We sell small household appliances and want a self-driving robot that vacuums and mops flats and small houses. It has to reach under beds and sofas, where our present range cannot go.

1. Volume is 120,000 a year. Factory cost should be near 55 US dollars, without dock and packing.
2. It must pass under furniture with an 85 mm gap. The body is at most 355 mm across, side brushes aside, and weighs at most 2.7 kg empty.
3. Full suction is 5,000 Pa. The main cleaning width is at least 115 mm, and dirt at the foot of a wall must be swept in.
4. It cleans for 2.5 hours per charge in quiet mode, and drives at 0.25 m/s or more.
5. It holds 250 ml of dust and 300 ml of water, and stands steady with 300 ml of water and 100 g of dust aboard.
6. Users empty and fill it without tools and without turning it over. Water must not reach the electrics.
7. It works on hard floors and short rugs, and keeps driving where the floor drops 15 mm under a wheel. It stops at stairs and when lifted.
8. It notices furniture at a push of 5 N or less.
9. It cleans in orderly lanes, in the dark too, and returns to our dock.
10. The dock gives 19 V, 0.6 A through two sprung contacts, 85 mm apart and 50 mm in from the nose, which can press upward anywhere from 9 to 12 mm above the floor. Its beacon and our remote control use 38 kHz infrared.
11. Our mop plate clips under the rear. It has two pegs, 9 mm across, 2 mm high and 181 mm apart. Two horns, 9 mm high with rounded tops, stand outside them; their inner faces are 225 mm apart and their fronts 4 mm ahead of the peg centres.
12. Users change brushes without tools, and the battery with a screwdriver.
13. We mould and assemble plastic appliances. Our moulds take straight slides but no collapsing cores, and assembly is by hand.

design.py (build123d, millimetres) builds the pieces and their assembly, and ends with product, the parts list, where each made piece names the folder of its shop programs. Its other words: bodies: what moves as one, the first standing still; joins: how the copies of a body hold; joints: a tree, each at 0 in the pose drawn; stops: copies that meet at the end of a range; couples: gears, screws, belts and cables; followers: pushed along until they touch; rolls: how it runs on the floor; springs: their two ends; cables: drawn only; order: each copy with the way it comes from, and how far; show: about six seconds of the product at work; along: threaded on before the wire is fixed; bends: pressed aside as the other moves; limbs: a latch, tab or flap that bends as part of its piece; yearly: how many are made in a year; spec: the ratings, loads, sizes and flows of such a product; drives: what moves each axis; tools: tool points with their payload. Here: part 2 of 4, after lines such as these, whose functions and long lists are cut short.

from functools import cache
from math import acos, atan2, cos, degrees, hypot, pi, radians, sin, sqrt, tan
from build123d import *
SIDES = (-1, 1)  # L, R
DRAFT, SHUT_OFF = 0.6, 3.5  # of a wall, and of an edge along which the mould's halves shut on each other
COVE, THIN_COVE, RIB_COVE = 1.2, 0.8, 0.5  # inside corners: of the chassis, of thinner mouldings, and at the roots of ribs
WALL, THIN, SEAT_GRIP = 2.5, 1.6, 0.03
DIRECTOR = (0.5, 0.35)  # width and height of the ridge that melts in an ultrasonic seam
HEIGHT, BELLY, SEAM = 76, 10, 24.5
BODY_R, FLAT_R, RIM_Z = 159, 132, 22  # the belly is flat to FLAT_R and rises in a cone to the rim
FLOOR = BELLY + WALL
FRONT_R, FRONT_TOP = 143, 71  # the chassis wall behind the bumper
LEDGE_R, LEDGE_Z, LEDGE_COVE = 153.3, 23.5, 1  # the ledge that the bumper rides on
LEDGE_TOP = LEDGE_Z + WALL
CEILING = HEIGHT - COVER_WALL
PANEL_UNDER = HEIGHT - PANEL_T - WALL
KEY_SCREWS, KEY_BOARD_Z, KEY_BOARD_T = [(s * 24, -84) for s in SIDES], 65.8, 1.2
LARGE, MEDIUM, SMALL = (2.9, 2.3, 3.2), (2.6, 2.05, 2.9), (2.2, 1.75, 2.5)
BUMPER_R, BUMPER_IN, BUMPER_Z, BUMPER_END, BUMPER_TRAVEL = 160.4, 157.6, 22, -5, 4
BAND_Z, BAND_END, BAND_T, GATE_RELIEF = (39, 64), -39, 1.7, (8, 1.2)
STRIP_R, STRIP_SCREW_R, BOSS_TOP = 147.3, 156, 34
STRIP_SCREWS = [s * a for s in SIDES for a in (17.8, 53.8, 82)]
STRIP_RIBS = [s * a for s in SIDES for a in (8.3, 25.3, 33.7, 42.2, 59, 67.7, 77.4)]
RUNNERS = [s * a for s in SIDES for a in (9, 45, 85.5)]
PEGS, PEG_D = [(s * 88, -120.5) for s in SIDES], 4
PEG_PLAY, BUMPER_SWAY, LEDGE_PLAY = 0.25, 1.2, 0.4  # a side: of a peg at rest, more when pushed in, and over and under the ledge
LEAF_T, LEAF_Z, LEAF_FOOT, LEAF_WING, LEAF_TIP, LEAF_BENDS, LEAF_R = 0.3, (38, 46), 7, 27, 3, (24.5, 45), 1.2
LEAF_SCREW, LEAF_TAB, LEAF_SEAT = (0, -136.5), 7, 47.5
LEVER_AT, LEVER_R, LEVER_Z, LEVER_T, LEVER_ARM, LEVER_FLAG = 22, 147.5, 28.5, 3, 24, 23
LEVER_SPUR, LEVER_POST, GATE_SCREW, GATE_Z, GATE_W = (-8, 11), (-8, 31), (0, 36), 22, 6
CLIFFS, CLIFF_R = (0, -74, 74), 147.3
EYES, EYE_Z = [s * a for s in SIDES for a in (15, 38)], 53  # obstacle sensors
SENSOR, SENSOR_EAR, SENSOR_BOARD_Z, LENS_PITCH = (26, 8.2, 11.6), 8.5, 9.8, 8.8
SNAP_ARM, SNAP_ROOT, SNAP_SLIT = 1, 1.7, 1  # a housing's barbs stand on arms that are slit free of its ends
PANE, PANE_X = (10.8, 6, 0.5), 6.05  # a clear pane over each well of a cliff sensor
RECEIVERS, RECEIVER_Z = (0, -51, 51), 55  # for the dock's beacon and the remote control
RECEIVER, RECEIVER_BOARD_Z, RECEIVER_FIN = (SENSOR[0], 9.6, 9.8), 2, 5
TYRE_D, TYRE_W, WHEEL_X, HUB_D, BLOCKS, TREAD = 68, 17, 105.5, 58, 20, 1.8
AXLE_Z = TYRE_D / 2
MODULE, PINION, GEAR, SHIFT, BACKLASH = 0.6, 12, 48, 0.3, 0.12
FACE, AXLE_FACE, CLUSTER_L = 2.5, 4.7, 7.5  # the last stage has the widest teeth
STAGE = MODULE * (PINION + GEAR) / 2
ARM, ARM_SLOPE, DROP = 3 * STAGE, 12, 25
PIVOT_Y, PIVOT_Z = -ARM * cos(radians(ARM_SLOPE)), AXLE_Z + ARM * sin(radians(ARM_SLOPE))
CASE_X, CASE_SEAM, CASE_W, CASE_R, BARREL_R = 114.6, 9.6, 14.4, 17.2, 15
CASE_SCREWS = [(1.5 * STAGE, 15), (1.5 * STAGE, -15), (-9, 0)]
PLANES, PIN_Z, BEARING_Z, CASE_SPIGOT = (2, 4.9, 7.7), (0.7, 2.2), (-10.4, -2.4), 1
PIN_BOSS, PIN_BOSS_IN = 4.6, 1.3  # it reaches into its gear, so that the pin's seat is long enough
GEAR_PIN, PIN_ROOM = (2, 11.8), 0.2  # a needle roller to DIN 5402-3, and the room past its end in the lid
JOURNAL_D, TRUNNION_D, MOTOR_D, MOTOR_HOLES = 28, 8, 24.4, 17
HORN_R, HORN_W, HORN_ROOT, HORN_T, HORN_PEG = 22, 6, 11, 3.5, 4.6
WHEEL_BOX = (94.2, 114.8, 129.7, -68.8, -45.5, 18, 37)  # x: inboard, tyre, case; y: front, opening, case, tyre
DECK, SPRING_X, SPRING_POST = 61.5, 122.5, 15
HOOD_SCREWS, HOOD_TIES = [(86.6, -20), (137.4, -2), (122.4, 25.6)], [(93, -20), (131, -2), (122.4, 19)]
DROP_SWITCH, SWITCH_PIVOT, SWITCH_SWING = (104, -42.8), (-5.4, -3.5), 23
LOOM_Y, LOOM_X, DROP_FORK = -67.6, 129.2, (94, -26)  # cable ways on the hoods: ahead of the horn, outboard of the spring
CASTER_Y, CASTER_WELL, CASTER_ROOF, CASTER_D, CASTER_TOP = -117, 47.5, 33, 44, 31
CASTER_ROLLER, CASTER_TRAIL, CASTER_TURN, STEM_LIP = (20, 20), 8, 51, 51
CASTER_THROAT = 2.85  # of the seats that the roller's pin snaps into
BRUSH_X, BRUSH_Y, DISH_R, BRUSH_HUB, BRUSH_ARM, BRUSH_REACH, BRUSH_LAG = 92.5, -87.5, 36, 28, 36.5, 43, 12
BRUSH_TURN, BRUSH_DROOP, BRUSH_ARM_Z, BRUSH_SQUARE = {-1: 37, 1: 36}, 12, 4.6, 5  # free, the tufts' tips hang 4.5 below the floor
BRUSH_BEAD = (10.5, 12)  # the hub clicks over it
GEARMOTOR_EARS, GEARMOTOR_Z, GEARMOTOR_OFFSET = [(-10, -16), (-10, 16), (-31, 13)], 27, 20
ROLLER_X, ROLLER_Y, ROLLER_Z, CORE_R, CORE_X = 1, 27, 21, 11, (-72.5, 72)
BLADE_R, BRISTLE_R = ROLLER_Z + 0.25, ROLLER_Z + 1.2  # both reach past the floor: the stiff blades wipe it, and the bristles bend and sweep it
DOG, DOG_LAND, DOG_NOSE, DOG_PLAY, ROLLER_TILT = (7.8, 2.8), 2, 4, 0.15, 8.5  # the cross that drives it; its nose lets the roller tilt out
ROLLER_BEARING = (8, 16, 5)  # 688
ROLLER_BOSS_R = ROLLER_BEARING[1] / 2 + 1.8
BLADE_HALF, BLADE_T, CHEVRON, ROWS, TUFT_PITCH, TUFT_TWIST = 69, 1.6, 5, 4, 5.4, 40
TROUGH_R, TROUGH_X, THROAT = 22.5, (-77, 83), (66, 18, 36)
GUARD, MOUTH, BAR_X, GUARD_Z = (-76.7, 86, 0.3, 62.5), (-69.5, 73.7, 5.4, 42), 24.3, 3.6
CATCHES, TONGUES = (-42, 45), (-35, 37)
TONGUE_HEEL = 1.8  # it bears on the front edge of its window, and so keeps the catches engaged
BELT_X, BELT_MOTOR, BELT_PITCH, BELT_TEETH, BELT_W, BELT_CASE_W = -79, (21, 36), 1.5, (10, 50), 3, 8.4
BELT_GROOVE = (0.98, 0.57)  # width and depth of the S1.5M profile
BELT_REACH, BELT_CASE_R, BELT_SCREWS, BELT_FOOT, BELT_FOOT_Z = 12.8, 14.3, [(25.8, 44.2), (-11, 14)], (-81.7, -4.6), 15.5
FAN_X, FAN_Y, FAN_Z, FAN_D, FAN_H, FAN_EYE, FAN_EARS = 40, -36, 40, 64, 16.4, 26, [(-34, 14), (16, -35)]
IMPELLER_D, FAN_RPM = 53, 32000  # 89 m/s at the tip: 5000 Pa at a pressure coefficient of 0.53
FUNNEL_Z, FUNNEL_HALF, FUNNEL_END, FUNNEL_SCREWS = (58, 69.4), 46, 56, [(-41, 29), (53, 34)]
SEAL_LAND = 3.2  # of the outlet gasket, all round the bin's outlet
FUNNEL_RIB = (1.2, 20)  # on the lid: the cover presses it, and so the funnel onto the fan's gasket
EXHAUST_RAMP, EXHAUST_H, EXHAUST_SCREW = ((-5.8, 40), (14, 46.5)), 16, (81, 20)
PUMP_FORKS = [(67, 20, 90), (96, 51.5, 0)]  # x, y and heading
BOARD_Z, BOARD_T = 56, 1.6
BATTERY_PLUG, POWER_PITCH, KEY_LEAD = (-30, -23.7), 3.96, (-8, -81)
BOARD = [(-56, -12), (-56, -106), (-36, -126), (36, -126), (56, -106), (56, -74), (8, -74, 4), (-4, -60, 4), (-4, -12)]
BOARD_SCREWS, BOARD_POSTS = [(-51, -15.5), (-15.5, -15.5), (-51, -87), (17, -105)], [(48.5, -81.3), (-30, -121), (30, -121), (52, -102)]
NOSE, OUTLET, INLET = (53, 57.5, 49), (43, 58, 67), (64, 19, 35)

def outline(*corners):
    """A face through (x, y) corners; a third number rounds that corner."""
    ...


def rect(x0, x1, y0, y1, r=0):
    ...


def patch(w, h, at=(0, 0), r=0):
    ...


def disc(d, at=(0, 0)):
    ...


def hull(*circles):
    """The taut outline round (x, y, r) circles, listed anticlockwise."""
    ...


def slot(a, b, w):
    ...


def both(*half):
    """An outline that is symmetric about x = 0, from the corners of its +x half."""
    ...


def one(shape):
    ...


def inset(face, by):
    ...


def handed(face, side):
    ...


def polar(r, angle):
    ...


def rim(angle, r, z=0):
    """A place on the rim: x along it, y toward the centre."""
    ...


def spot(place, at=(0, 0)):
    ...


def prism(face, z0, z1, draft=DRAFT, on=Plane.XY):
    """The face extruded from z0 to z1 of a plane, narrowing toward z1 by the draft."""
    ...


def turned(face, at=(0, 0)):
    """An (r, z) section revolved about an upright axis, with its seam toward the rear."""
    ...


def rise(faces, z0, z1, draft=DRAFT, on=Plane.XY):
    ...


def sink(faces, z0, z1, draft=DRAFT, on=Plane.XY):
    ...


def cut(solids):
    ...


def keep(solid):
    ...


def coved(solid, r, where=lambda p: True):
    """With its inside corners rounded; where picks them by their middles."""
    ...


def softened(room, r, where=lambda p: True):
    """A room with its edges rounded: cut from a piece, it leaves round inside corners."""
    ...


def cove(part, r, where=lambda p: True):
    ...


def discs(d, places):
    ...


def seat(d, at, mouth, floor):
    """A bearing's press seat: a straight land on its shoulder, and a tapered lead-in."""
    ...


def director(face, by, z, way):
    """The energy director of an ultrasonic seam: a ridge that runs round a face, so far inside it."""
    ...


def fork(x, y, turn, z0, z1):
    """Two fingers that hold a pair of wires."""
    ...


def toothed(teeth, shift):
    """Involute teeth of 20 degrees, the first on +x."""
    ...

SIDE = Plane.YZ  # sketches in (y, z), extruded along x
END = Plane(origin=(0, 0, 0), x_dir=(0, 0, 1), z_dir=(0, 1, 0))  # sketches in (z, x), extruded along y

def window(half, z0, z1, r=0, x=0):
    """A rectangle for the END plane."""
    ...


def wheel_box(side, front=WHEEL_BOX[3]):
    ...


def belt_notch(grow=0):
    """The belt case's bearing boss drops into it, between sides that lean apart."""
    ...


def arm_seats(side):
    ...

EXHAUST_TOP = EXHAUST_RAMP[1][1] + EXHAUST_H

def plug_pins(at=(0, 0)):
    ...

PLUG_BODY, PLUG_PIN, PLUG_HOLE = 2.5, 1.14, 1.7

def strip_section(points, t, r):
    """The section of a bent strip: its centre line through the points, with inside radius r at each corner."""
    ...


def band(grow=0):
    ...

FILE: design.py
@cache
def make_bumper():
    r = BUMPER_R
    section = outline((BUMPER_IN, BOSS_TOP), (BUMPER_IN + 0.2, BUMPER_Z), (r, BUMPER_Z + 0.3), (r, 25), (r + 0.8, 26), (r + 0.8, 31), (r, 32.5), (r, 74.2, 2.5), (153.2, 75.6), (151.6, 75.6), (151.6, 73.4), (BUMPER_IN, 72.2, COVE))
    with BuildPart() as bumper:
        add(turned(section) & prism(rect(-170, 170, -170, BUMPER_END), 0, 80, 0))
        relief = prism(window(GATE_RELIEF[0] / 2, BAND_Z[1] - 2, BAND_Z[1] + GATE_RELIEF[1], 0.6), -170, -150, 0, END)  # for the window's gate
        cut((band(0.15) + relief) & turned(rect(r - BAND_T, 170, 0, 80)))
        # screw bosses, runners and the sensors' openings
        places = [spot(rim(a, STRIP_SCREW_R)) for a in STRIP_SCREWS]
        rise(discs(4.6, places), BUMPER_Z, BOSS_TOP, -DRAFT)
        rise([rim(a, BUMPER_IN - 3.3) * patch(1.5, 7.6) for a in RUNNERS], LEDGE_TOP + LEDGE_PLAY, BOSS_TOP, -DRAFT)
        sink(discs(SMALL[1], places), BUMPER_Z, BOSS_TOP - 2)
        across = lambda a, x: spot(rim(a, BUMPER_IN), (x, 0))[0]
        eyes = [rect(EYE_Z - 5, EYE_Z + 5, across(a, s * 2), across(a, s * 11), 2) for a in EYES for s in SIDES]  # a bar between them stops the window's glare
        wide = [rect(RECEIVER_Z - 7.5, RECEIVER_Z + 7.5, across(a, -left), across(a, right), 2) for a, left, right in zip(RECEIVERS, (22, 26, 17), (22, 17, 26))]
        sink(eyes + wide, -170, -70, 0, END)
    return bumper.part


def make_bumper_window():
    with BuildPart() as pane:
        add(band() & turned(rect(BUMPER_R - BAND_T, BUMPER_R, 0, 80)))
    return pane.part


def strip_plan(t=0):
    """The strip's outline, t further in; it steps back round the cliff sensors and the side brushes."""
    notch = lambda a, b, deep: outline((a - 4 - t, 6), (a - t, -deep - t, 2 + t), (b + t, -deep - t, 2 + t), (b + 4 + t, 6))
    notches = [rim(0, CLIFF_R) * notch(-17.2, 17.2, 8.4)]
    for s in SIDES:
        notches += [handed(rim(CLIFFS[2], CLIFF_R) * notch(-18, 14, 6), s), handed(rim(47, STRIP_R) * notch(-8, 8, 3), s)]
    ends = both((140, -170), (170, -140), (170, BUMPER_END - t), (152 + t / 2, BUMPER_END - t), (140, -15.5 - 1.3 * t))
    return one((disc(2 * (BUMPER_R - t)) - disc(2 * (STRIP_R + t)) - notches) & ends)

@cache
def make_bumper_strip():
    plan, ribbed = strip_plan(), strip_plan(0.6)
    places = [spot(rim(a, STRIP_SCREW_R)) for a in STRIP_SCREWS]
    with BuildPart() as strip:
        rise(plan, BUMPER_Z, 15, 1)
        sink(strip_plan(1.25), 14, BUMPER_Z - THIN, 1)
        cove(strip, THIN_COVE, lambda p: p.Z > BUMPER_Z - 2 and not STRIP_R + 1.5 < hypot(p.X, p.Y) < BUMPER_R - 1.9)
        rise([one(rim(a, 154) * patch(1.2, 16) & ribbed) for a in STRIP_RIBS + STRIP_SCREWS], BUMPER_Z - 1, 15, 1)
        rise([one(rim(a, 157.7) * patch(7.4, 12, r=1.5) & ribbed) for a in STRIP_SCREWS], BUMPER_Z - 1, 15, 1)
        cut(turned(outline((140, 10), (170, 10), (170, 22.4), (149, 15.2), (140, 15.2))))
        sink([rim(a, 158) * patch(5, 10, r=2.4) for a in STRIP_SCREWS], BUMPER_Z - THIN - 0.1, 14, -1.5)
        sink(discs(SMALL[2], places), 19, 23, 0)
        # guide pegs and the pads that run under the ledge
        rise(discs(PEG_D + 0.06, PEGS), BUMPER_Z - 1, LEDGE_TOP + 0.5)
        rise([rim(a, 151.4) * patch(5, 1.8) for a in (-85, -29, -11, 11, 29, 85)], BUMPER_Z - 1, LEDGE_Z - LEDGE_PLAY, 0)
    return strip.part


def leaf_line():
    """Centre line of the leaf's +x wing, in front of the wall."""
    a, b = LEAF_BENDS
    knee = (LEAF_FOOT, -FRONT_R - LEAF_T / 2)
    toe = (knee[0] + LEAF_WING * cos(radians(a)), knee[1] - LEAF_WING * sin(radians(a)))
    return [knee, toe, (toe[0] + LEAF_TIP * cos(radians(b - a)), toe[1] + LEAF_TIP * sin(radians(b - a)))]


def make_leaf_spring():
    wing, y, z = leaf_line(), -FRONT_R - LEAF_T / 2, LEAF_SEAT + LEAF_T / 2
    with BuildPart() as leaf:
        rise(strip_section([(-a, b) for a, b in wing[::-1]] + wing, LEAF_T, LEAF_R), *LEAF_Z, 0)
        rise(strip_section([(y, LEAF_Z[1] - 1), (y, z), (LEAF_SCREW[1] + 3.5, z)], LEAF_T, LEAF_R), -LEAF_TAB / 2, LEAF_TAB / 2, 0, SIDE)
        sink(disc(SMALL[2], LEAF_SCREW), LEAF_SEAT - 1, LEAF_SEAT + 1, 0)
    return leaf.part


def make_bump_lever():  # the same piece, turned over, serves both sides
    nose = (LEVER_ARM, LEVER_R - sqrt((BUMPER_IN - 1.95) ** 2 - LEVER_ARM**2))
    with BuildPart() as lever:
        rise([disc(7.4), hull((0, 0, 2.6), (*nose, 2)), slot((0, 0), (0, LEVER_SPUR[1] + 2), 3.2), slot((0, LEVER_SPUR[1]), LEVER_SPUR, 4)], -LEVER_T / 2, LEVER_T / 2, 0)
        rise(rect(-1.4, 1.4, LEVER_SPUR[1], LEVER_FLAG), -0.7, 0.7, 0)
        sink([disc(4.45), disc(1.4, LEVER_SPUR)], -2, 2, 0)
    return lever.part


def make_interrupter():
    z = LEVER_Z - GATE_Z
    with BuildPart() as gate:
        rise(rect(-GATE_W / 2, GATE_W / 2, -16.5, 3.5, 1), 0, 1.6, 0)
        rise(rect(-2.5, 2.5, -16.5, -5), 0, 2 * z, 0)
        sink(rect(-3, 3, -17, -10), z - 1.6, z + 1.6, 0)
        sink(disc(SMALL[2]), -1, 2, 0)
    return gate.part


def make_spring(outer, wire, length):  # the room that its coils take
    with BuildPart() as spring:
        rise(one(disc(outer) - disc(outer - 2 * wire)), 0, length, 0)
    return spring.part


# ---------------------------------------------------------------- infrared sensors
SNAP_TOP = SENSOR_EAR - WALL - 0.15
SNAP_CORNER = (SENSOR[0] / 2 - 0.1 - SNAP_ARM - SNAP_SLIT, -0.4)


def snap_notch(side, grow=0):
    """The corner of a housing in which an arm stands."""
    return rect(side * (SNAP_CORNER[0] - grow), side * 20, -10, SNAP_CORNER[1] + grow)


def snap_room(side, d):
    """The room round and over an arm; its sides lean, as the mould's halves shut on them."""
    y0, y1, lean = 0.6 - d / 2, SNAP_CORNER[1] - SNAP_SLIT, (SNAP_TOP - SNAP_ROOT) * tan(radians(SHUT_OFF))
    arm = outline((y0, SNAP_ROOT), (y1, SNAP_ROOT), (y1 - lean, SNAP_TOP), (y0 + lean, SNAP_TOP))
    return prism(snap_notch(side), SNAP_ROOT, 15, -SHUT_OFF) - prism(arm, side * (SNAP_CORNER[0] + SNAP_SLIT), side * 25, 0, SIDE)


def sensor_shell(w, d, h, board, board_z):
    """Ears and barbs hold it in the chassis' wall or ledge; a board lies in its back."""
    rise(patch(w, d, r=0.6), h, 0)
    rise([rect(s * (w / 2 - 0.5), s * (w / 2 + 2), 0, d / 2 - 0.7) for s in SIDES], SENSOR_EAR, SENSOR_EAR + 1.2, 0)
    rise([outline((s * (w / 2 - 0.5), 3), (s * (w / 2 + 0.5), SNAP_TOP), (s * (w / 2 - 0.5), SNAP_TOP)) for s in SIDES], 0.6, d / 2 - 0.6, 0, Plane.XZ)
    cut([snap_room(s, d) for s in SIDES])
    sink(patch(board[0] + 0.1, board[1] + 0.1), board_z, h, -0.5)


def make_sensor_housing():
    """Opaque: emitter and phototransistor have a well each, and the wall between them runs from the face to the board."""
    w, d, _ = SENSOR
    with BuildPart() as housing:
        sensor_shell(*SENSOR, SENSOR_BOARD, SENSOR_BOARD_Z)
        sink([rect(s * 0.6, s * (w / 2 - 1.8), -d / 2 + 1.15, d / 2 - 1.15) - snap_notch(s, 1.5) for s in SIDES], SENSOR_BOARD_Z, PANE[2] + 1.2, 0.5)
        sink(discs(5.2, [(s * LENS_PITCH / 2, 0) for s in SIDES]), 0, 2, 0)
        sink([patch(PANE[0] + 0.1, PANE[1] + 0.1, (s * PANE_X, 0), 0.5) for s in SIDES], 0, PANE[2], 0)
    return housing.part


def make_sensor_pane():
    with BuildPart() as pane:
        rise(patch(*PANE[:2], r=0.8), 0, PANE[2], 0)
    return pane.part


def make_receiver_housing():  # its fin shades each receiver from the other's side, so that the two steer the robot onto the dock
    w, d, _ = RECEIVER
    with BuildPart() as housing:
        sensor_shell(*RECEIVER, RECEIVER_BOARD, RECEIVER_BOARD_Z)
        sink(patch(w - 3.8, d - 3.2), 0, RECEIVER_BOARD_Z, 0)
        rise(patch(1.2, d - 0.4), 0.8, -RECEIVER_FIN, 1)
    return housing.part


SENSOR_BOARD = (SENSOR[0] - 2.2, SENSOR[1] - 2.3, 1)
RECEIVER_BOARD = (RECEIVER[0] - 2.6, RECEIVER[1] - 2.6, 1)
KEY_BOARD = (-29, 29, -113, -79)
SENSOR_HOLES = [(-1.4, 1.8), (-1.4, -1.8), (1.4, 1.8), (1.4, -1.8)]  # for the leads' cores
RECEIVER_HOLES = [(0, 1.6 * k) for k in (1.5, 0.5, -0.5, -1.5)]
KEY_HOLES = [(KEY_LEAD[0] + 2 * k - 5, KEY_LEAD[1]) for k in range(6)]


def make_sensor_board():
    with BuildPart() as board:
        rise(patch(*SENSOR_BOARD[:2]), 0, SENSOR_BOARD[2], 0)
    return board.part


def make_receiver_board():
    with BuildPart() as board:
        rise(patch(*RECEIVER_BOARD[:2]), 0, RECEIVER_BOARD[2], 0)
    return board.part


def make_lens():
    with BuildPart() as lens:
        add(turned(outline((0, 0), (2.8, 0), (2.8, 1), (2.5, 1), (2.5, 8.5, 2.45), (0, 8.5))))
    return lens.part


def make_main_board():
    with BuildPart() as board:
        rise(outline(*BOARD), 0, BOARD_T, 0)
        sink([*discs(2.7, BOARD_SCREWS), *discs(PLUG_HOLE, plug_pins(BATTERY_PLUG))], -1, 2, 0)
    return board.part


def make_key_board():
    with BuildPart() as board:
        rise(rect(*KEY_BOARD), 0, KEY_BOARD_T, 0)
        sink(discs(2.7, KEY_SCREWS), -1, 2, 0)
    return board.part


# ---------------------------------------------------------------- drive wheels
# An arm's own frame: origin on its pivot, x toward the axle, z outboard (drawn for R; L is its mirror image).
HORN_ANGLE = 90 + ARM_SLOPE + DROP / 2
HORN = polar(HORN_R, HORN_ANGLE)
GEAR_AXES = [(STAGE, 0), (2 * STAGE, 0)]


def case_plan():
    return one(hull((0, 0, BARREL_R), (STAGE, 0, CASE_R)) + slot((STAGE, 0), (ARM, 0), 2 * CASE_R))


def mirrored(side):
    if side < 0:
        mirror(about=Plane.XY, mode=Mode.REPLACE)


def make_gear_case(side):
    plan, spigot = case_plan(), CASE_SEAM + CASE_SPIGOT - 0.1
    horn = Rot(0, 0, HORN_ANGLE) * hull((HORN_R / 2, (HORN_ROOT - HORN_W) / 2, HORN_ROOT / 2), (HORN_R, 0, HORN_W / 2))  # flared in front; its back is the drop stop
    with BuildPart() as case:
        rise([plan, *discs(5.4, CASE_SCREWS[:2])], 0, CASE_SEAM)
        # horn and its rib, with the spring's peg and the finger for the drop switch
        rise(horn, 0, HORN_T)
        rise(slot(polar(BARREL_R - 1, HORN_ANGLE), HORN, THIN), 0.6, HORN_T + 3)
        rise(disc(HORN_W - 0.2, HORN), 0.6, HORN_T + 1)
        rise(disc(HORN_PEG, HORN), 0.6, 10.5)
        rise(disc(3.1, HORN), 0.6, -5.5)
        sink(disc(2, HORN), 10.5, THIN)
        sink(inset(plan, THIN), CASE_SEAM, THIN, 1)
        rise(discs(4.9, CASE_SCREWS), 1, CASE_SEAM, 0.8)
        cove(case, THIN_COVE, lambda p: abs(p.Z - THIN) < 0.01 and plan.is_inside((p.X, p.Y, 0)))
        rise(discs(4.5, CASE_SCREWS), CASE_SEAM, spigot, 15)
        # motor barrel with its journal, and the axle's bearing boss
        rise(disc(2 * BARREL_R - 0.1), 0, 94.1 - CASE_X, 1)
        rise(disc(JOURNAL_D + 0.05), -20, 91.2 - CASE_X, 1.2)
        sink(disc(MOTOR_D + 0.2), 0, -25, -1)
        rise(disc(13, (ARM, 0)), 0, BEARING_Z[0])
        cove(case, THIN_COVE, lambda p: abs(p.Z) < 0.01 and (p.length < BARREL_R - 1 or p.X > 2 * STAGE))
        seat(9, (ARM, 0), BEARING_Z[0], BEARING_Z[0] + 4)
        seat(9, (ARM, 0), THIN, BEARING_Z[1])
        sink(disc(7.2, (ARM, 0)), BEARING_Z[1], BEARING_Z[0])
        # pressed gear pins, motor and screws
        for at, plane, z in zip(GEAR_AXES, PLANES, PIN_Z):
            top = plane + PIN_BOSS_IN - 0.1
            rise(disc(PIN_BOSS, at), top, 1, -DRAFT)
            sink(disc(2 - SEAT_GRIP, at), z, top, 0)
            sink(disc(2.5, at), top, top - 0.3, 45)
        sink([disc(6.6), *discs(3.2, [(0, s * MOTOR_HOLES / 2) for s in SIDES])], -1, 2, 0)
        sink(discs(SMALL[1], CASE_SCREWS), spigot, 1.2)
        mirrored(side)
    return case.part


LID_SCREW_Z = CASE_SEAM + CASE_SPIGOT + 1.4


def make_gear_lid(side):
    """The case's three spigots pilot it onto the gear pins."""
    plan = inset(case_plan(), 0.1)
    with BuildPart() as lid:
        rise([plan, *discs(7.2, CASE_SCREWS[:2])], CASE_SEAM, CASE_W, 2)
        cut(softened(prism(inset(plan, THIN - 0.05), CASE_SEAM, CASE_W - THIN, 2), THIN_COVE, lambda p: p.Z > CASE_W - THIN - 0.1))
        rise(discs(6.8, CASE_SCREWS), CASE_W - 1, CASE_SEAM)
        rise(disc(TRUNNION_D + 3), CASE_W - 1, CASE_W + 0.8, 0)
        rise(disc(TRUNNION_D), CASE_W, CASE_W + 3.4)
        sink(disc(5), CASE_W - 2, CASE_W + 1.8)
        rise(disc(5, GEAR_AXES[1]), CASE_W - 1, CASE_W + 0.5, 0)
        for at, plane, z in zip(GEAR_AXES, PLANES, PIN_Z):
            end = plane + CLUSTER_L + 0.1
            rise(disc(5, at), CASE_W - 1, end)
            sink(disc(2.05, at), end, z + GEAR_PIN[1] + PIN_ROOM, 0)
            sink(disc(2.7, at), end, end + 0.35, 45)
        sink(discs(4.6, CASE_SCREWS), CASE_SEAM, CASE_SEAM + CASE_SPIGOT, 0)
        sink(discs(4.6, CASE_SCREWS), CASE_W, LID_SCREW_Z)
        sink(discs(SMALL[2], CASE_SCREWS), CASE_W, 9, 0)
        mirrored(side)
    return lid.part


def big_gear(face):
    rise(Rot(0, 0, 180 / GEAR) * toothed(GEAR, -SHIFT), 0, face, 0)
    sink(one(disc(23) - disc(10.5)), 0, 0.45 * face, 0)


def make_motor_pinion():
    with BuildPart() as pinion:
        rise(toothed(PINION, SHIFT), 0, FACE + 0.4, 0)
        sink(disc(1.96), -1, 5, 0)
    return pinion.part


def make_cluster_gear():
    with BuildPart() as gear:
        big_gear(FACE)
        rise(toothed(PINION, SHIFT), FACE, CLUSTER_L, 0)
        sink(disc(2.15), -1, 8, 0)
        sink(disc(PIN_BOSS + 0.5), 0, PIN_BOSS_IN, 0)
    return gear.part


AXLE_END = 3.6  # stepped down, so that its knurl passes the bearings


def make_axle_gear():
    with BuildPart() as gear:
        big_gear(AXLE_FACE)
        rise(disc(5.7), 0, THIN - PLANES[2])
        sink(disc(AXLE_END - 0.08), -9, AXLE_FACE, 0)
        sink(disc(4.05), -2, THIN - PLANES[2], -DRAFT)
    return gear.part


AXLE_HEAD = WHEEL_X - TYRE_W / 2 + 1.6 - CASE_X  # where its head bears, in the arm's frame
AXLE_L, AXLE_STEP = PLANES[2] + AXLE_FACE - AXLE_HEAD, PLANES[2] - 2 - AXLE_HEAD
AXLE_D, AXLE_SEAT, AXLE_JOURNAL = 4.02, 5, 3.98  # as headed under the hub, and ground beyond it: once plated, it slides into the 684 bearings


def make_wheel_axle():  # knurled under the hub and the gear
    with BuildPart() as axle:
        add(turned(outline((0, -1.4), (3.5, -1.4, 0.4), (3.5, 0), (AXLE_D / 2, 0), (AXLE_D / 2, AXLE_SEAT), (AXLE_JOURNAL / 2, AXLE_SEAT), (AXLE_JOURNAL / 2, AXLE_STEP),
                           (AXLE_END / 2, AXLE_STEP), (AXLE_END / 2, AXLE_L - 0.4), (1.4, AXLE_L), (0, AXLE_L))))
    return axle.part


def hub_keys():
    """Ribs that key the tyre to its hub."""
    return [disc(2.8, polar(HUB_D / 2 - 0.5, 36 * k)) for k in range(10)]


def make_wheel_hub():
    z0, z1 = -TYRE_W / 2, TYRE_W / 2
    nose = CASE_X + BEARING_Z[0] - WHEEL_X
    with BuildPart() as hub:
        rise(disc(HUB_D + 3), z0, z0 + 1.2, 0)
        rise([disc(HUB_D), *hub_keys()], z0 + 1.2, z1, 1)
        cut(softened(prism(disc(HUB_D - 5), z1, z0 + 2.4, 1), COVE, lambda p: p.Z < 0))
        rise([Rot(0, 0, 60 * k) * rect(4, HUB_D / 2 - 2, -0.7, 0.7) for k in range(6)], z0 + 2, nose - 1, 1)
        rise(disc(10), z0 + 2, nose - 0.6)
        rise(disc(5.6), z0 + 2, nose, 0)
        sink(one(disc(37) - disc(35)), z0, z0 + 0.4, 0)
        sink(disc(7.6), z0, z0 + 1.6, 0)
        sink(disc(AXLE_D - 0.05), z0, z1, 0)
    return hub.part


def make_tyre():
    r, half = TYRE_D / 2, TYRE_W / 2
    tread = one(outline((r - TREAD - 1, -3.6), (r + 0.1, -2.5), (r + 0.1, 2.5), (r - TREAD - 1, 3.6)) & disc(TYRE_D))
    with BuildPart() as tyre:
        rise(disc(TYRE_D - 2 * TREAD), -half, half, 0)
        rise(disc(TYRE_D - TREAD), -1, 1, 0)
        for s in SIDES:  # two staggered rows of blocks
            rise([Rot(0, 0, 360 / BLOCKS * (k + (s > 0) / 2)) * tread for k in range(BLOCKS)], 0, s * half, 0)
        sink([disc(HUB_D), *hub_keys()], -half + 1.2, half, 1)
        sink(disc(HUB_D + 3), -half, -half + 1.2, 0)
    return tyre.part


def make_can_motor(d, length, boss, holes, shaft, thread, encoder=False):
    """A brushed can motor: its face is on z = 0, its terminals are at the far end.."""
    with BuildPart() as motor:
        add(turned(outline((0, -length), (d / 2, -length, 0.6), (d / 2, 0, 0.8), (boss / 2, 0), (boss / 2, 1.5), (0, 1.5))))
        if encoder:  # Hall board, magnet cover and six-way socket
            rise(disc(d - 3), -length, -length - 1.6, 0)
            rise(disc(13), -length, -length - 5.5, 0)
            rise(patch(13.5, 4.5, (0, 8.5)), -length - 1, -length - 6, 0)
        else:
            rise([patch(0.5, 3, (s * (d / 2 - 3), 0)) for s in SIDES], -length, -length - 4, 0)
        sink(discs(thread, [(0, s * holes / 2) for s in SIDES]), 0, -4, 0)
        sink(disc(shaft + 0.06), 2, -4, 0)
        sink(disc(d - 8), -4.9, -length + 4.9, 0)
        sink(disc(shaft + 0.06), -3, -length + 1, 0)
    return motor.part


def make_armature(d, length, shaft, out):
    with BuildPart() as armature:
        rise(disc(shaft), -length + 1.1, out, 0)
        rise(disc(d - 9), -5, -length + 5, 0)
    return armature.part


WHEEL_MOTOR, ROLLER_MOTOR = (MOTOR_D, 30.8, 6.4, MOTOR_HOLES, 2, 3), (27.7, 38, 10, 16, 2.3, 2.5)
HORN_REST = (PIVOT_Y - HORN_R * sin(radians(DROP / 2)), PIVOT_Z + HORN_R * cos(radians(DROP / 2)))  # y, z
DECK_TOP = DECK + 1.8
HORN_STOP = PIVOT_Y + (DECK_TOP - PIVOT_Z) * tan(radians(DROP / 2)) + HORN_W / 2 / cos(radians(DROP / 2))
SPRING_HOOK = HORN_REST[0] + HORN_PEG / 2 - 0.05
WHEEL_SPRING = SPRING_POST - 2 - SPRING_HOOK


def make_wheel_hood(side):
    x0, x1, x2 = WHEEL_BOX[:3]
    outer, inner = inset(wheel_box(1), -WALL), inset(wheel_box(1), -0.4)
    arch = lambda r, a, b: prism(disc(2 * r, (0, AXLE_Z)), 80, 130, 0, SIDE) & prism(rect(a, b, -50, 50), PIVOT_Z - 1, 80)
    deck, shell = prism(disc(400), DECK, DECK_TOP, 0), prism(outer, PIVOT_Z, 80)
    with BuildPart() as hood:
        rise(outer, PIVOT_Z, DECK_TOP)
        # the arch over the tyre blends into the deck at its ends and along its side
        ends = coved(deck + arch(TYRE_D / 2 + 3.4, 85, 125), 3, lambda p: p.Z > DECK + 1 and abs(p.Y) > 1)
        add(ends & coved(deck + prism(rect(x0 - 1.9, x1 + 2.2, -50, 50), PIVOT_Z - 1, 80), THIN_COVE, lambda p: p.Z > DECK + 1 and p.X > x1) & shell)
        rise([slot(a, b, 7) for a, b in zip(HOOD_SCREWS, HOOD_TIES)], PIVOT_Z, PIVOT_Z + 2, 0)
        cove(hood, THIN_COVE, lambda p: PIVOT_Z + 1.5 < p.Z < DECK)
        # fences, roofed by the cover, keep the leads off the horn and the spring; on L they run on to the power switch
        inside = [(x0 - 1, LOOM_Y + 2.8), (122.8, LOOM_Y + 2.8), (LOOM_X - 2.3, -61.5), (LOOM_X - 2.3, 18 if side < 0 else -46)]
        fences = [strip_section(inside, 1.2, 2), rect(x0 + 1.5, 122, LOOM_Y - 3.4, LOOM_Y - 2.2)] + [rect(LOOM_X + 1.5, LOOM_X + 2.7, -44, 14)] * (side < 0)
        add(coved(deck + [prism(f, DECK_TOP - 0.1, CEILING - 0.4) for f in fences], RIB_COVE) & shell)
        cut(softened(prism(inner, PIVOT_Z, DECK), THIN_COVE, lambda p: p.Z > PIVOT_Z + 1))
        cut(softened(arch(TYRE_D / 2 + 1.6, x0 - 0.1, x1 + 0.4), THIN_COVE, lambda p: p.Z > DECK))
        # the rib that the arm rests on under the robot's weight
        rise(rect(x1 + 2.5, x2 + 1, -0.9, 0.9), DECK + 0.1, AXLE_Z + CASE_R / cos(radians(ARM_SLOPE)) + 0.2, 0.5)
        rise(disc(4, (SPRING_X, SPRING_POST)), DECK_TOP - 0.1, CEILING - 0.6)
        rise(discs(1.94, [(DROP_SWITCH[0] + s * 3.25, DROP_SWITCH[1] + 1.5) for s in SIDES]), DECK_TOP - 0.1, DECK_TOP + 5, 0)
        sink(outline((107.5, -63), (122, -63), (126, -60.3), (126, HORN_STOP), (107.5, HORN_STOP)), DECK - 1, DECK_TOP + 1, 0)
        fork(*DROP_FORK, 0, DECK_TOP, CEILING - 2)
        sink(discs(MEDIUM[2], HOOD_SCREWS), PIVOT_Z, PIVOT_Z + 2, 0)
        cut(arm_seats(1))
        if side < 0:
            mirror(about=Plane.YZ, mode=Mode.REPLACE)
    return hood.part


def make_drop_switch():  # subminiature, 12.8 x 6.5 x 5.8
    with BuildPart() as switch:
        rise(patch(12.8, 6.5), -2.9, 2.9, 0)
        rise([patch(0.9, 3, (x, 4.7)) for x in (-5, 0, 5)], -0.3, 0.3, 0)
        sink(discs(2, [(s * 3.25, 1.5) for s in SIDES]), -3, 3, 0)
        rise(disc(2, SWITCH_PIVOT), -2.9, 2.9, 0)
        sink(disc(2.2, SWITCH_PIVOT), -2, 2, 0)
        sink(disc(0.86, SWITCH_PIVOT), -3, 3, 0)
    return switch.part


def make_switch_lever():
    with BuildPart() as lever:
        rise([disc(1.6, SWITCH_PIVOT), slot(SWITCH_PIVOT, (9, -9.6), 0.3)], -1.9, 1.9, 0)
        rise(disc(0.8, SWITCH_PIVOT), -2.9, 2.9, 0)
    return lever.part


def make_ring(bore, outside, width):
    with BuildPart() as ring:
        rise(one(disc(outside) - disc(bore)), 0, width, 0)
    return ring.part


def make_pin(d, length):
    with BuildPart() as pin:
        Cylinder(d / 2, length, align=(Align.CENTER, Align.CENTER, Align.MIN))
        chamfer(pin.edges().filter_by(GeomType.CIRCLE), d / 10)
    return pin.part


# ---------------------------------------------------------------- caster
CASTER_AXLE_Z, STEM_Z = CASTER_ROLLER[0] / 2, 23.5


def make_caster_body():
    r, w, z = CASTER_D / 2, CASTER_ROLLER[1] / 2, CASTER_AXLE_Z
    dome = lambda t: turned(outline((0, 4.5 + t), (r - 0.3 - t, 4.5 + t, 17 - t), (r - t, CASTER_TOP + t), (0, CASTER_TOP + t)))
    pocket = outline((-w - 0.4, CASTER_TRAIL - 9.3), (0, CASTER_TRAIL - 11.6, 20), (w + 0.4, CASTER_TRAIL - 9.3), (w + 0.4, CASTER_TRAIL + 9.3), (0, CASTER_TRAIL + 11.6, 20), (-w - 0.4, CASTER_TRAIL + 9.3))
    with BuildPart() as body:
        add(dome(0))
        cut(dome(1.8) - prism(one(inset(pocket, -1.7) + disc(10.8)), 0, STEM_Z + 1.8) - prism(patch(2 * w + 11, 7, (0, CASTER_TRAIL)), 0, z + 5))
        rise(disc(8), STEM_Z + 1, CASTER_ROOF - 0.1)
        sink([pocket, disc(7.4)], 0, STEM_Z)
        cove(body, THIN_COVE, lambda p: p.Z > STEM_Z + 1 or hypot(p.X, p.Y) > 3.8)
        sink(disc(4.15), STEM_Z - 1, CASTER_ROOF, 0)
        # keyhole seats that the roller's pin snaps into
        throat = both((CASTER_THROAT / 2, z), (CASTER_THROAT / 2, z - 1.2), (2.8, 3))
        sink(Pos(CASTER_TRAIL, 0) * one(disc(3, (0, z)) + throat), -14.1, 14.1, 0, SIDE)
    return body.part


def make_caster_roller():
    r, w = CASTER_ROLLER[0] / 2, CASTER_ROLLER[1] / 2
    with BuildPart() as roller:
        with BuildSketch(Plane.XZ):
            with BuildLine():
                ThreePointArc((r - 1.8, -w), (r, 0), (r - 1.8, w))
                Polyline((r - 1.8, w), (1.7, w), (1.58, 0), (1.7, -w), (r - 1.8, -w))
            make_face()
        revolve()
        cut([turned(outline((3.2, s * w), (r - 3.4, s * w), (r - 3.6, s * 1.2), (3.5, s * 1.2))) for s in SIDES])
    return roller.part


def make_caster_stem():  # the fingers of the chassis' socket snap into its groove
    lip = STEM_LIP - STEM_Z + 0.1
    with BuildPart() as stem:
        add(turned(outline((0, -1.4), (3.2, -1.4, 0.4), (3.2, 0), (2, 0), (2, lip + 1), (1.5, lip + 2.2), (0, lip + 2.2))))
        sink(one(disc(5) - disc(3.3)), lip - 1.1, lip + 0.05, 0)
    return stem.part


# ---------------------------------------------------------------- side brushes
def tuft_place(side, k):
    """Where the k-th tuft leaves its arm; x runs along the bristles."""
    return Rot(0, 0, 120 * k) * Pos(BRUSH_ARM, 0, BRUSH_ARM_Z) * Rot(0, 0, side * BRUSH_LAG) * Rot(0, BRUSH_DROOP, 0)


def make_side_brush(side):
    r = BRUSH_HUB / 2
    across = Vector(-sin(radians(side * BRUSH_LAG)), cos(radians(BRUSH_LAG))) * 2.4
    end = Vector(BRUSH_ARM, 0)
    arm = outline((5, side * 0.4 - 2.2), (22, -side * 2.6 - 2.5, 30), tuple(end - across)[:2], tuple(end + across)[:2], (22, -side * 2.6 + 2.5, 30), (5, side * 0.4 + 2.2))
    arm_section = outline((0, 4.4), (28, 4.2), (BRUSH_ARM + 3, BRUSH_ARM_Z - 2.7), (BRUSH_ARM + 3, BRUSH_ARM_Z + 1.3), (28, 8.3), (15, 8.9), (11, 11), (0, 11))
    with BuildPart() as brush:
        add(turned(outline((0, 4.2), (r, 6.5, 8), (r, 17), (0, 17))))
        add([prism(Rot(0, 0, 120 * k) * arm, 12, 0, 0) & turned(arm_section) for k in range(3)])
        cut(turned(outline((5.2, 7.2), (r - 2.4, 9, 4), (r - 2.2, 17), (5, 17))))
        sink(patch(BRUSH_SQUARE, BRUSH_SQUARE), 17, 8, 0)
        sink(patch(BRUSH_SQUARE + 0.8, BRUSH_SQUARE), BRUSH_BEAD[0] - 0.1, BRUSH_BEAD[1] + 0.1, 0)
        cut([tuft_place(side, k) * prism(disc(2.4), -5, 1, 0, SIDE) for k in range(3)])
    return brush.part


def make_side_tuft():
    """Straight when free; the floor bends each bundle up until it lies flat."""
    droop = radians(BRUSH_DROOP)
    with BuildPart() as tuft:
        rise(disc(2.4), -5, 1.5, 0, SIDE)
        for k in range(-5, 6):  # bundles of bristles, fanned
            lift = 0.55 * ((k + 1) % 3 - 1)
            radius = (BRUSH_ARM_Z - 0.5 * sin(droop) + lift - 0.25) / (1 - cos(droop))
            bundle = Solid.revolve(SIDE * patch(0.5, 0.42), degrees(BRUSH_REACH / radius), Axis((0, 0, radius), (0, -1, 0)))
            add(Pos(0.5, 0.18 * k, lift) * Rot(0, 0, 1.15 * k) * bundle)
    return tuft.part


def make_side_gearmotor(side):
    z = SEAM
    with BuildPart() as unit:
        rise(hull((0, 0, 11.5), (-GEARMOTOR_OFFSET, 0, 13)), z, z + 13, 0)
        rise(disc(MOTOR_D, (-GEARMOTOR_OFFSET, 0)), z + 13, z + 38, 0)
        rise([patch(0.5, 2.5, (-GEARMOTOR_OFFSET + s * 8, 0)) for s in SIDES], z + 38, z + 41, 0)
        rise([slot(p, (-15, 0), 6.4) for p in GEARMOTOR_EARS], GEARMOTOR_Z, GEARMOTOR_Z + 2, 0)
        rise(disc(9), z, 21.6, 0)
        sink(discs(MEDIUM[2], GEARMOTOR_EARS), z, z + 6, 0)
        sink(disc(7.2), 21, z + 8, 0)
        sink(disc(16.4), z + 3, z + 7.2, 0)
        if side < 0:
            mirror(about=Plane.YZ, mode=Mode.REPLACE)
    return unit.part


def make_side_output():
    with BuildPart() as shaft:
        rise(disc(7.1), 17, SEAM + 7.9, 0)
        rise(disc(16), SEAM + 3.1, SEAM + 7.1, 0)
        rise(patch(BRUSH_SQUARE, BRUSH_SQUARE, r=0.6), 17, 8.5, 0)
        rise(patch(BRUSH_SQUARE + 0.7, 3), *BRUSH_BEAD[::-1], 12)
    return shaft.part


# ---------------------------------------------------------------- main roller
# The roller's own frame: x along it, origin on its axis.
def chevron(t):
    """Plan of a blade that points down: it sweeps rearward with its ends leading, and gathers dirt to the middle."""
    x0, x1 = ROLLER_X - BLADE_HALF, ROLLER_X + BLADE_HALF
    return outline((x0, CHEVRON - t / 2), (ROLLER_X, -CHEVRON - t / 2), (x1, CHEVRON - t / 2), (x1, CHEVRON + t / 2), (ROLLER_X, -CHEVRON + t / 2), (x0, CHEVRON + t / 2))


def rod(r, x0=-80, x1=80, draft=0):
    return prism(disc(2 * r), x0, x1, draft, SIDE)


def tufts():
    """Place along the roller and angle from straight down of each tuft of a row; the row is open at the guard's bars."""
    steps = [k * TUFT_PITCH for k in range(-4, 5)] + [s * (BAR_X + 4.6 + k * TUFT_PITCH) for s in SIDES for k in range(8)]
    steps = [x * 0.91 if abs(x) < BAR_X else x for x in steps]
    return [(ROLLER_X + x, TUFT_TWIST * (abs(x) / BLADE_HALF - 0.5) - 180 / ROWS) for x in sorted(steps)]


def dog(play=0):
    across, arm = (v + 2 * play for v in DOG)
    return one((patch(across + 1, arm) + patch(arm, across + 1)) & disc(across))


TUFT_D, TUFT_DEPTH, PLUG_BARB, PLUG_TIP = 2, 2.2, 10, -12.4
DOG_DEPTH = DOG_LAND + DOG_NOSE + 0.6


@cache
def make_roller_core(tufted=True):
    with BuildPart() as core:
        add(rod(CORE_R, *CORE_X))
        cut([rod(7.6, CORE_X[1], CORE_X[0] + 11, 0.5), rod(6.2, CORE_X[0] + 11, CORE_X[0] + 9, 45)])
        cut(rod(8.4, CORE_X[0], CORE_X[0] + DOG_DEPTH, 1) - rod(5.6, CORE_X[0], CORE_X[0] + DOG_DEPTH, -1))
        sink(dog(DOG_PLAY), CORE_X[0], CORE_X[0] + DOG_DEPTH, 0.5, SIDE)
        for s in SIDES:  # windows for the plug's barbs
            sink(patch(2.8, 3.4, (CORE_X[1] - PLUG_BARB - 1.3, 0)), s * 6, s * 12, -1)
        groove = prism(chevron(BLADE_T), 0, -CORE_R - 1, 0) - rod(CORE_R - 2)
        cut([Rot(360 / ROWS * k, 0, 0) * groove for k in range(ROWS)])
        if tufted:
            floor = TUFT_DEPTH - CORE_R
            hole = turned(outline((0, -CORE_R - 1), (TUFT_D / 2, -CORE_R - 1), (TUFT_D / 2, floor), (0, floor + 0.3 * TUFT_D)))
            cut([Pos(x, 0, 0) * Rot(a + 360 / ROWS * k, 0, 0) * hole for k in range(ROWS) for x, a in tufts()])
    return core.part


def make_roller_blade():
    with BuildPart() as blade:
        rise(chevron(BLADE_T), 0, -CORE_R, 0)
        rise(chevron(BLADE_T), -CORE_R, -25, 1)
        keep(rod(BLADE_R) - rod(CORE_R - 2))
        cut([rod(30, ROLLER_X + s * BAR_X - 2.2, ROLLER_X + s * BAR_X + 2.2) - rod(CORE_R + 1.5) for s in SIDES])
    return blade.part

def make_bristle_row():
    bundle = prism(patch(0.7, 0.7), 0, CORE_R - BRISTLE_R, 0)
    tuft = prism(disc(TUFT_D + 0.06), TUFT_DEPTH - CORE_R, -CORE_R - 0.2, 0).fuse(*[Pos(0, 0, -CORE_R) * Rot(0, 0, 72 * k) * Pos(0.6, 0) * Rot(0, -6 - 3 * (k % 3), 0) * bundle for k in range(5)])
    with BuildPart() as row:
        add([Pos(x, 0, 0) * Rot(a, 0, 0) * tuft for x, a in tufts()])
    return row.part


def plug_fingers():
    """The room of the plug's two fingers, which widen toward the flange."""
    return prism(patch(24, 2.7), PLUG_TIP, 2, -SHUT_OFF)


def barb_windows():
    return list(((plug_fingers() & prism(patch(17.2, 12), -PLUG_BARB, 2, -SHUT_OFF)) - prism(patch(14.5, 20), -PLUG_BARB, 2)).solids())


def make_roller_plug():  # z runs out of the roller's idle end
    with BuildPart() as plug:
        add(turned(outline((0, 0), (5.9, 0), (6.1, PLUG_TIP), (7.1, PLUG_TIP), (7.42, PLUG_TIP + 0.6), (7.56, 0), (CORE_R, 0), (CORE_R, 1.6), (2, 1.6), (2, 8), (1.6, 8.4), (0, 8.4))))
        cut(prism(patch(18, 6.2), -1, PLUG_TIP, -DRAFT) - plug_fingers())
        for s in SIDES:  # a barb on each finger, under a window in the flange
            rise(outline((s * 7, PLUG_TIP), (s * 7.95, -PLUG_BARB - 0.5), (s * 7.95, -PLUG_BARB), (s * 7, -PLUG_BARB)), -1.3, 1.3, 0, Plane.XZ)
        cut(barb_windows())
    return plug.part


def make_roller_cap():
    with BuildPart() as cap:
        rise(patch(12, 12, r=1.5), 5, 0)
        rise(patch(12, 12, r=1.5), 5, 8.8)
        rise(patch(12, 15, r=1.5), 4, 5.8, 0)
        sink(disc(4.2), 0, 9, 0)
        sink(disc(8), 8.8, 6.6, 0)
    return cap.part


def guard_profile(t=0):
    _, _, y0, y1 = GUARD
    return outline((y0 + t, BELLY + t), (y0 + t, 8.6 + t * 0.6), (26, GUARD_Z + t, 30), (y1 - 8, GUARD_Z + t, 10), (y1 - t, 8 + t / 2), (y1 - t, BELLY + t))


@cache
def make_roller_guard():
    x0, x1, y0, y1 = GUARD
    bars = [patch(2.4, 60, (ROLLER_X + s * BAR_X, 25)) for s in SIDES]
    with BuildPart() as guard:
        add(prism(guard_profile(), -90, 90, 0, SIDE) & prism(rect(x0, x1, y0 - 0.01, y1 + 0.01, 3), BELLY, 0, 1))
        cut(prism(guard_profile(1.8), -90, 90, 0, SIDE) & prism(rect(x0 + 1.8, x1 - 3.2, 5, y1 - 1.7), BELLY + 1, 0, 1))
        mouths = list((rect(*MOUTH) - bars).faces())
        sink(mouths, 0, 12, 0)
        cut([Pos(0, ROLLER_Y, ROLLER_Z) * rod(TROUGH_R, box.min.X, box.max.X) for box in (f.bounding_box() for f in mouths)])
        cut([prism(rect(x - 0.4, x + 0.4, MOUTH[3], y1 + 1), 0, BELLY, 0) - prism(guard_profile(0.3), -90, 90, 0, SIDE) for x in MOUTH[:2]])  # a seam each side of the sill
        # skids, the seat of the rubber lip, and the rib under the roller's cap
        rise(outline((14, 7), (22, GUARD_Z - 0.9, 14), (44, GUARD_Z - 0.9, 14), (50, GUARD_Z + 0.4), (26, GUARD_Z + 1)), x0 + 2.2, x0 + 5.8, 0, SIDE)
        rise(outline((14, 7), (22, GUARD_Z - 0.9, 14), (44, GUARD_Z - 0.9, 14), (50, GUARD_Z + 0.4), (26, GUARD_Z + 1)), x1 - 9.5, x1 - 5, 0, SIDE)
        rise(outline((MOUTH[3], GUARD_Z + 0.5), (49, GUARD_Z + 0.5), (49, 7.8), (46, 7.8), (MOUTH[3], GUARD_Z + 0.9)), MOUTH[0], MOUTH[1], 0, SIDE)
        sink(rect(MOUTH[0], MOUTH[1], MOUTH[3] - 1, MOUTH[3] + 3), 0, GUARD_Z + 0.6, 0)
        rise(patch(1.8, 8, (CORE_X[1] + 7.4, ROLLER_Y)), GUARD_Z + 1, ROLLER_Z - 6.1)
        # two catches behind, each a flat spring with a thumb tab and a barb at its free end; two tongues in front
        sink([rect(x - 13, x + 13, y1 - 3.7, y1 + 1) for x in CATCHES], 0, 12, 0)
        for x in CATCHES:
            rise(outline((x - 17, 60.4), (x - 13, 60.4), (x - 13, 61.5), (x + 12.2, 61.5), (x + 12.2, 62.8), (x - 17, 62.8)), 8.4, 15, 0.5)
            rise(rect(x - 7, x + 7, 62.4, 65.4), 8.4, 9.7, 0)
            rise(outline((62.5, FLOOR + 0.05), (63.7, FLOOR + 0.05), (62.5, 14.5)), x + 7.6, x + 11.8, 0, SIDE)
        for x in TONGUES:
            rise(outline((2.6, 9.4), (4.3, 9.4), (4.2, 13.9), (0.6, 13.9), (0.6, 12.7), (TONGUE_HEEL, FLOOR + 0.1)), x - 6, x + 6, 0, SIDE)
    return guard.part


LIP = [(MOUTH[3] + y, z) for y, z in ((-3, 0.4), (-2.1, 0.4), (0.6, GUARD_Z - 0.6), (3, GUARD_Z - 0.6), (3, GUARD_Z + 0.6), (-0.2, GUARD_Z + 0.6))]


def make_guard_lip():
    with BuildPart() as lip:
        rise(outline(*LIP), MOUTH[0], MOUTH[1], 0, SIDE)
    return lip.part


# The belt case's own frame: origin on the roller's axis, x forward, y up, z toward the L wheel.
BELT_ANGLE = degrees(atan2(BELT_MOTOR[1], BELT_MOTOR[0]))
PULLEY_R = [n * BELT_PITCH / (2 * pi) - 0.25 for n in BELT_TEETH]
BELT_Z, PULLEY_JOURNAL = 3.8, 7
MOTOR_SCREWS = [(BELT_MOTOR[0] + x, BELT_MOTOR[1] + y) for x, y in (polar(ROLLER_MOTOR[3] / 2, BELT_ANGLE + s * 90) for s in SIDES)]
FOOT = (ROLLER_Y - BELT_FOOT[1], BELT_FOOT_Z - ROLLER_Z)
FOOT_PLANE = Plane(origin=(FOOT[0], FOOT[1], BELT_X - BELT_FOOT[0]), x_dir=(1, 0, 0), z_dir=(0, 1, 0))


def belt_plan():
    return hull((0, 0, BELT_CASE_R), (*BELT_MOTOR, 13.6))


def make_belt_case():
    notch = one(Pos(-ROLLER_Y, -ROLLER_Z) * belt_notch(-0.25) & disc(2 * TROUGH_R + 4.2) & rect(-20, 20, 0, 30))
    with BuildPart() as case:
        rise([belt_plan(), slot(BELT_SCREWS[1], (-6, 9), 5.6)], 0, BELT_CASE_W)
        rise([outline((8, 4), (FOOT[0] - 3, FOOT[1]), (FOOT[0] + 3, FOOT[1]), (FOOT[0] + 2, 36)), inset(notch, 0.3)], 0, THIN, 0)
        rise(rect(FOOT[0] - 2.8, FOOT[0] + 2.8, FOOT[1], FOOT[1] + 9), 1, 5.4, 0.8)
        cut(softened(prism(inset(belt_plan(), 1.45), BELT_CASE_W, THIN), THIN_COVE, lambda p: p.Z < THIN + 0.1))
        rise(slot(BELT_SCREWS[0], (BELT_SCREWS[0][0] + 1, BELT_SCREWS[0][1] + 1.7), 4.9), 1, BELT_CASE_W, 0.8)
        rise(disc(2 * ROLLER_BOSS_R), 0, -4.4)
        rise([Rot(0, 0, -k * SHUT_OFF) * Pos(k * (ROLLER_BOSS_R - 0.9), 0) * rect(-0.8, 0.8, 0, TROUGH_R + 1 - 1.5 * abs(k)) for k in (-1, 0, 1)], THIN, -2.2)
        rise(one(notch - disc(2 * TROUGH_R)), THIN, -BELT_REACH)  # closes the trough's roof
        seat(ROLLER_BEARING[1], (0, 0), THIN, THIN - ROLLER_BEARING[2])
        sink([disc(ROLLER_BEARING[1] - 2.4), disc(ROLLER_MOTOR[2] + 0.6, BELT_MOTOR), *discs(3.1, MOTOR_SCREWS)], 2, -5, 0)  # the motor shifts 0.3 either way to set the belt
        sink(discs(SMALL[1], BELT_SCREWS), BELT_CASE_W, 1.2)
        sink(disc(MEDIUM[1]), -0.2, 7.6, DRAFT, FOOT_PLANE)
    return case.part


def make_belt_cover():
    with BuildPart() as cover:
        rise([inset(belt_plan(), 0.1), slot(BELT_SCREWS[1], (-6, 9), 5.5)], 0, THIN, 0)
        rise(disc(PULLEY_JOURNAL + 3.4), 1, THIN + 0.6, 0)
        sink([disc(PULLEY_JOURNAL + 0.2), *discs(SMALL[2], BELT_SCREWS)], -1, 3, 0)
    return cover.part


def pulley(r, teeth, groove):
    return one(disc(2 * r) - [Rot(0, 0, 360 * k / teeth) * Pos(r, 0) * groove for k in range(teeth)])


def make_roller_pulley():  # 1.5 mm pitch; its cross drives and carries the roller
    land = BELT_X - CORE_X[0] - DOG_LAND
    groove = Face(Wire(Edge.make_ellipse(BELT_GROOVE[1], BELT_GROOVE[0] / 2)))
    with BuildPart() as wheel:
        rise(pulley(PULLEY_R[1], BELT_TEETH[1], groove), BELT_Z - 0.3, BELT_Z + BELT_W + 0.8, 0)
        rise(disc(2 * PULLEY_R[1] + 1.6), BELT_Z - 1.3, BELT_Z - 0.3, 0)
        sink(one(disc(19) - disc(10)), BELT_CASE_W, BELT_Z + 0.8, 0)
        rise(disc(9.8), THIN, BELT_CASE_W - 0.15)
        rise(disc(PULLEY_JOURNAL), 5, BELT_CASE_W + 2, 0)
        rise(disc(ROLLER_BEARING[0] + 0.04), THIN, THIN - 2.8, 0)
        rise(disc(ROLLER_BEARING[0] + 0.04), THIN - 2.8, -5.4, 1)
        rise(dog(), -5.4, land, 0.5)
        rise(dog(-0.04), land, land - DOG_NOSE, ROLLER_TILT)
        sink(disc(4.2), BELT_CASE_W + 2, -3.6)
    return wheel.part


def make_motor_pulley():  # bought with the S1.5M profile; its grooves are drawn round
    with BuildPart() as wheel:
        rise(pulley(PULLEY_R[0], BELT_TEETH[0], disc(0.8, (-0.1, 0))), BELT_Z - 0.4, BELT_Z + BELT_W + 0.3, 0)
        rise(disc(7), BELT_Z - 1.6, BELT_Z - 0.4, 0)
        rise(disc(7), BELT_Z + BELT_W + 0.3, BELT_Z + BELT_W + 0.9, 0)
        sink(disc(ROLLER_MOTOR[4] - 0.02), 0, 9, 0)
    return wheel.part


def make_belt():
    run = lambda t: hull((0, 0, PULLEY_R[1] + t), (*BELT_MOTOR, PULLEY_R[0] + t))
    with BuildPart() as belt:
        rise(one(run(0.7) - run(0.01)), BELT_Z, BELT_Z + BELT_W, 0)
    return belt.part


# ---------------------------------------------------------------- fan and ducts
def make_fan_housing():
    r = FAN_D / 2
    mouth = EXHAUST_RAMP[0][0] - FAN_Y - 0.1
    volute = lambda t: [disc(FAN_D - 4 - 2 * t, (-1, -1)), disc(FAN_D - 2 * t, (3, -2)), rect(16 + t, r + 2.9 - t, -2, mouth + t)]
    with BuildPart() as fan:
        rise(volute(0), 0, FAN_H, 0)
        rise(disc(34), 0, -17, 0)
        rise([slot(p, (0, 0), 7) for p in FAN_EARS], 0, 1.5, 0)
        sink(volute(1.5), 1.5, FAN_H - 1.5, 0)
        sink(disc(FAN_EYE), FAN_H, 5, 0)
        sink(discs(MEDIUM[2], FAN_EARS), -1, 2, 0)
        sink(disc(3.06), 2, -15, 0)
        sink(disc(20.4), -3, -12, 0)
    return fan.part


def make_fan_impeller():
    with BuildPart() as impeller:
        rise(disc(IMPELLER_D), 2.2, 3.4, 0)
        rise(one(disc(IMPELLER_D) - disc(FAN_EYE)), FAN_H - 3.4, FAN_H - 2.2, 0)
        rise([Rot(0, 0, 40 * k) * slot((12.5, 0), polar(IMPELLER_D / 2 - 0.6, -30), 1) for k in range(9)], 3, FAN_H - 3, 0)
        rise(disc(10), 3, 8, 20)
        rise(disc(3), 3, -14.9, 0)
        rise(disc(20), -3.1, -11.9, 0)
    return impeller.part


def funnel_plan(shrink=0):
    h = FUNNEL_HALF - 10
    return one(hull((-h, 48, 10 - shrink), (FAN_X, FAN_Y, 16 - shrink), (h, 48, 10 - shrink)) + rect(shrink - FUNNEL_HALF, FUNNEL_HALF - shrink, 48, 70))


def make_intake_funnel():
    z0, z1 = FUNNEL_Z
    with BuildPart() as funnel:
        rise(one(funnel_plan() & rect(-99, 99, -99, FUNNEL_END)), z1, z0)
        sink(funnel_plan(THIN), z1, z0 + 1.5)
        sink(disc(FAN_EYE, (FAN_X, FAN_Y)), z0 - 1, z0 + 2, 0)
        # a flange backs the gasket below and beside the mouth
        flange = rect(-OUTLET[0] - SEAL_LAND - 1.2, OUTLET[0] + SEAL_LAND + 1.2, FUNNEL_END - 2, FUNNEL_END)
        add(prism(flange, z1, OUTLET[1] - SEAL_LAND - 0.3, 0.5) - prism(rect(-OUTLET[0], OUTLET[0], 50, 60), z1, z0 + 1.5))
        cove(funnel, THIN_COVE, lambda p: p.Z < z0 + 2)
    return funnel.part


def make_intake_lid():
    z = FUNNEL_Z[1]
    with BuildPart() as lid:
        rise([one(funnel_plan() & rect(-99, 99, -99, FUNNEL_END)), *[slot(p, (0.7 * p[0], 38), 6) for p in FUNNEL_SCREWS]], z, z + 1.5, 0)
        rise(one((funnel_plan(THIN + 0.1) - funnel_plan(THIN + 1.2)) & rect(-99, 99, -99, FUNNEL_END - 2)), z + 0.1, z - 1, 0)
        rise(rect(0.2 - OUTLET[0], OUTLET[0] - 0.2, FUNNEL_END - THIN, FUNNEL_END), z + 0.1, OUTLET[2], 0)  # backs the gasket above the mouth
        rise(patch(*FUNNEL_RIB, (FAN_X, FAN_Y)), z + 1.4, PANEL_UNDER)
        add(director(funnel_plan(), THIN / 2, z, -1) & prism(rect(-99, 99, -99, FUNNEL_END - 0.4), z - 1, z + 1, 0))
        sink(discs(SMALL[2], FUNNEL_SCREWS), z - 1, z + 2, 0)
    return lid.part


def exhaust_run(t=0):
    return outline((55.2 + t, -20), (58 + t, 33 - t / 3, 20 - t), (78 + t / 2, 60.8 - t, 16 - t), (112 + t / 4, 60.8 - t), (128 + t / 4, 69 - t), (170, 69 - t), (170, 16 + 1.1 * t), (124, 41.8 + t), (88.5 - t / 2, 41.8 + t, 6 + t), (76.5 - t, 26 + t / 3, 10 + t), (75.4 - t, -20))


def exhaust_ends():
    return one(disc(2 * BODY_R - 6.4) & rect(0, 170, EXHAUST_RAMP[0][0], 80))


def exhaust_trough(t=0):
    """The duct's run, t inside its skin and on past both ends; its walls lean apart."""
    return prism(exhaust_run(t), EXHAUST_TOP + 1, 35, SHUT_OFF)


def ramp(low, high):
    (y0, z0), (y1, z1) = EXHAUST_RAMP
    back = (z1 - z0) / (y1 - y0) * 20
    return prism(outline((y0 - 20, z0 - back + low), (y1, z1 + low, 12), (90, z1 + low), (90, z1 + high), (y1, z1 + high, 12), (y0 - 20, z0 - back + high)), 40, 180, 0, SIDE)


def make_exhaust_duct():
    with BuildPart() as duct:
        add(exhaust_trough() & ramp(0, EXHAUST_H) & prism(exhaust_ends(), EXHAUST_TOP + 1, 35))
        cut(exhaust_trough(THIN) & ramp(1.5, 30))
        cove(duct, THIN_COVE, lambda p: p.Z < EXHAUST_RAMP[1][1] + 2)
    return duct.part


def make_exhaust_lid():
    plan = one(exhaust_run() & exhaust_ends())
    with BuildPart() as lid:
        add(prism(one(plan + slot(EXHAUST_SCREW, (70, EXHAUST_SCREW[1]), 6)), 35, 70, 0) & ramp(EXHAUST_H, EXHAUST_H + 1.5))
        ridges = (exhaust_run(THIN / 2) - exhaust_run(THIN / 2 + 0.4)) & inset(plan, 0.3)
        add([prism(f, 35, 70, 0) & ramp(EXHAUST_H - DIRECTOR[1], EXHAUST_H + 0.5) for f in ridges.faces()])
        for place in PUMP_FORKS:
            fork(*place, EXHAUST_TOP + 1.5, CEILING - 2)
        sink(disc(SMALL[2], EXHAUST_SCREW), 50, 70, 0)
    return lid.part


def make_gasket(outer, inner, t):
    with BuildPart() as gasket:
        rise(one(outer - inner), 0, t, 0)
    return gasket.part


def make_fan_gasket():
    return make_gasket(disc(FAN_EYE + 7), disc(FAN_EYE), 2.4)
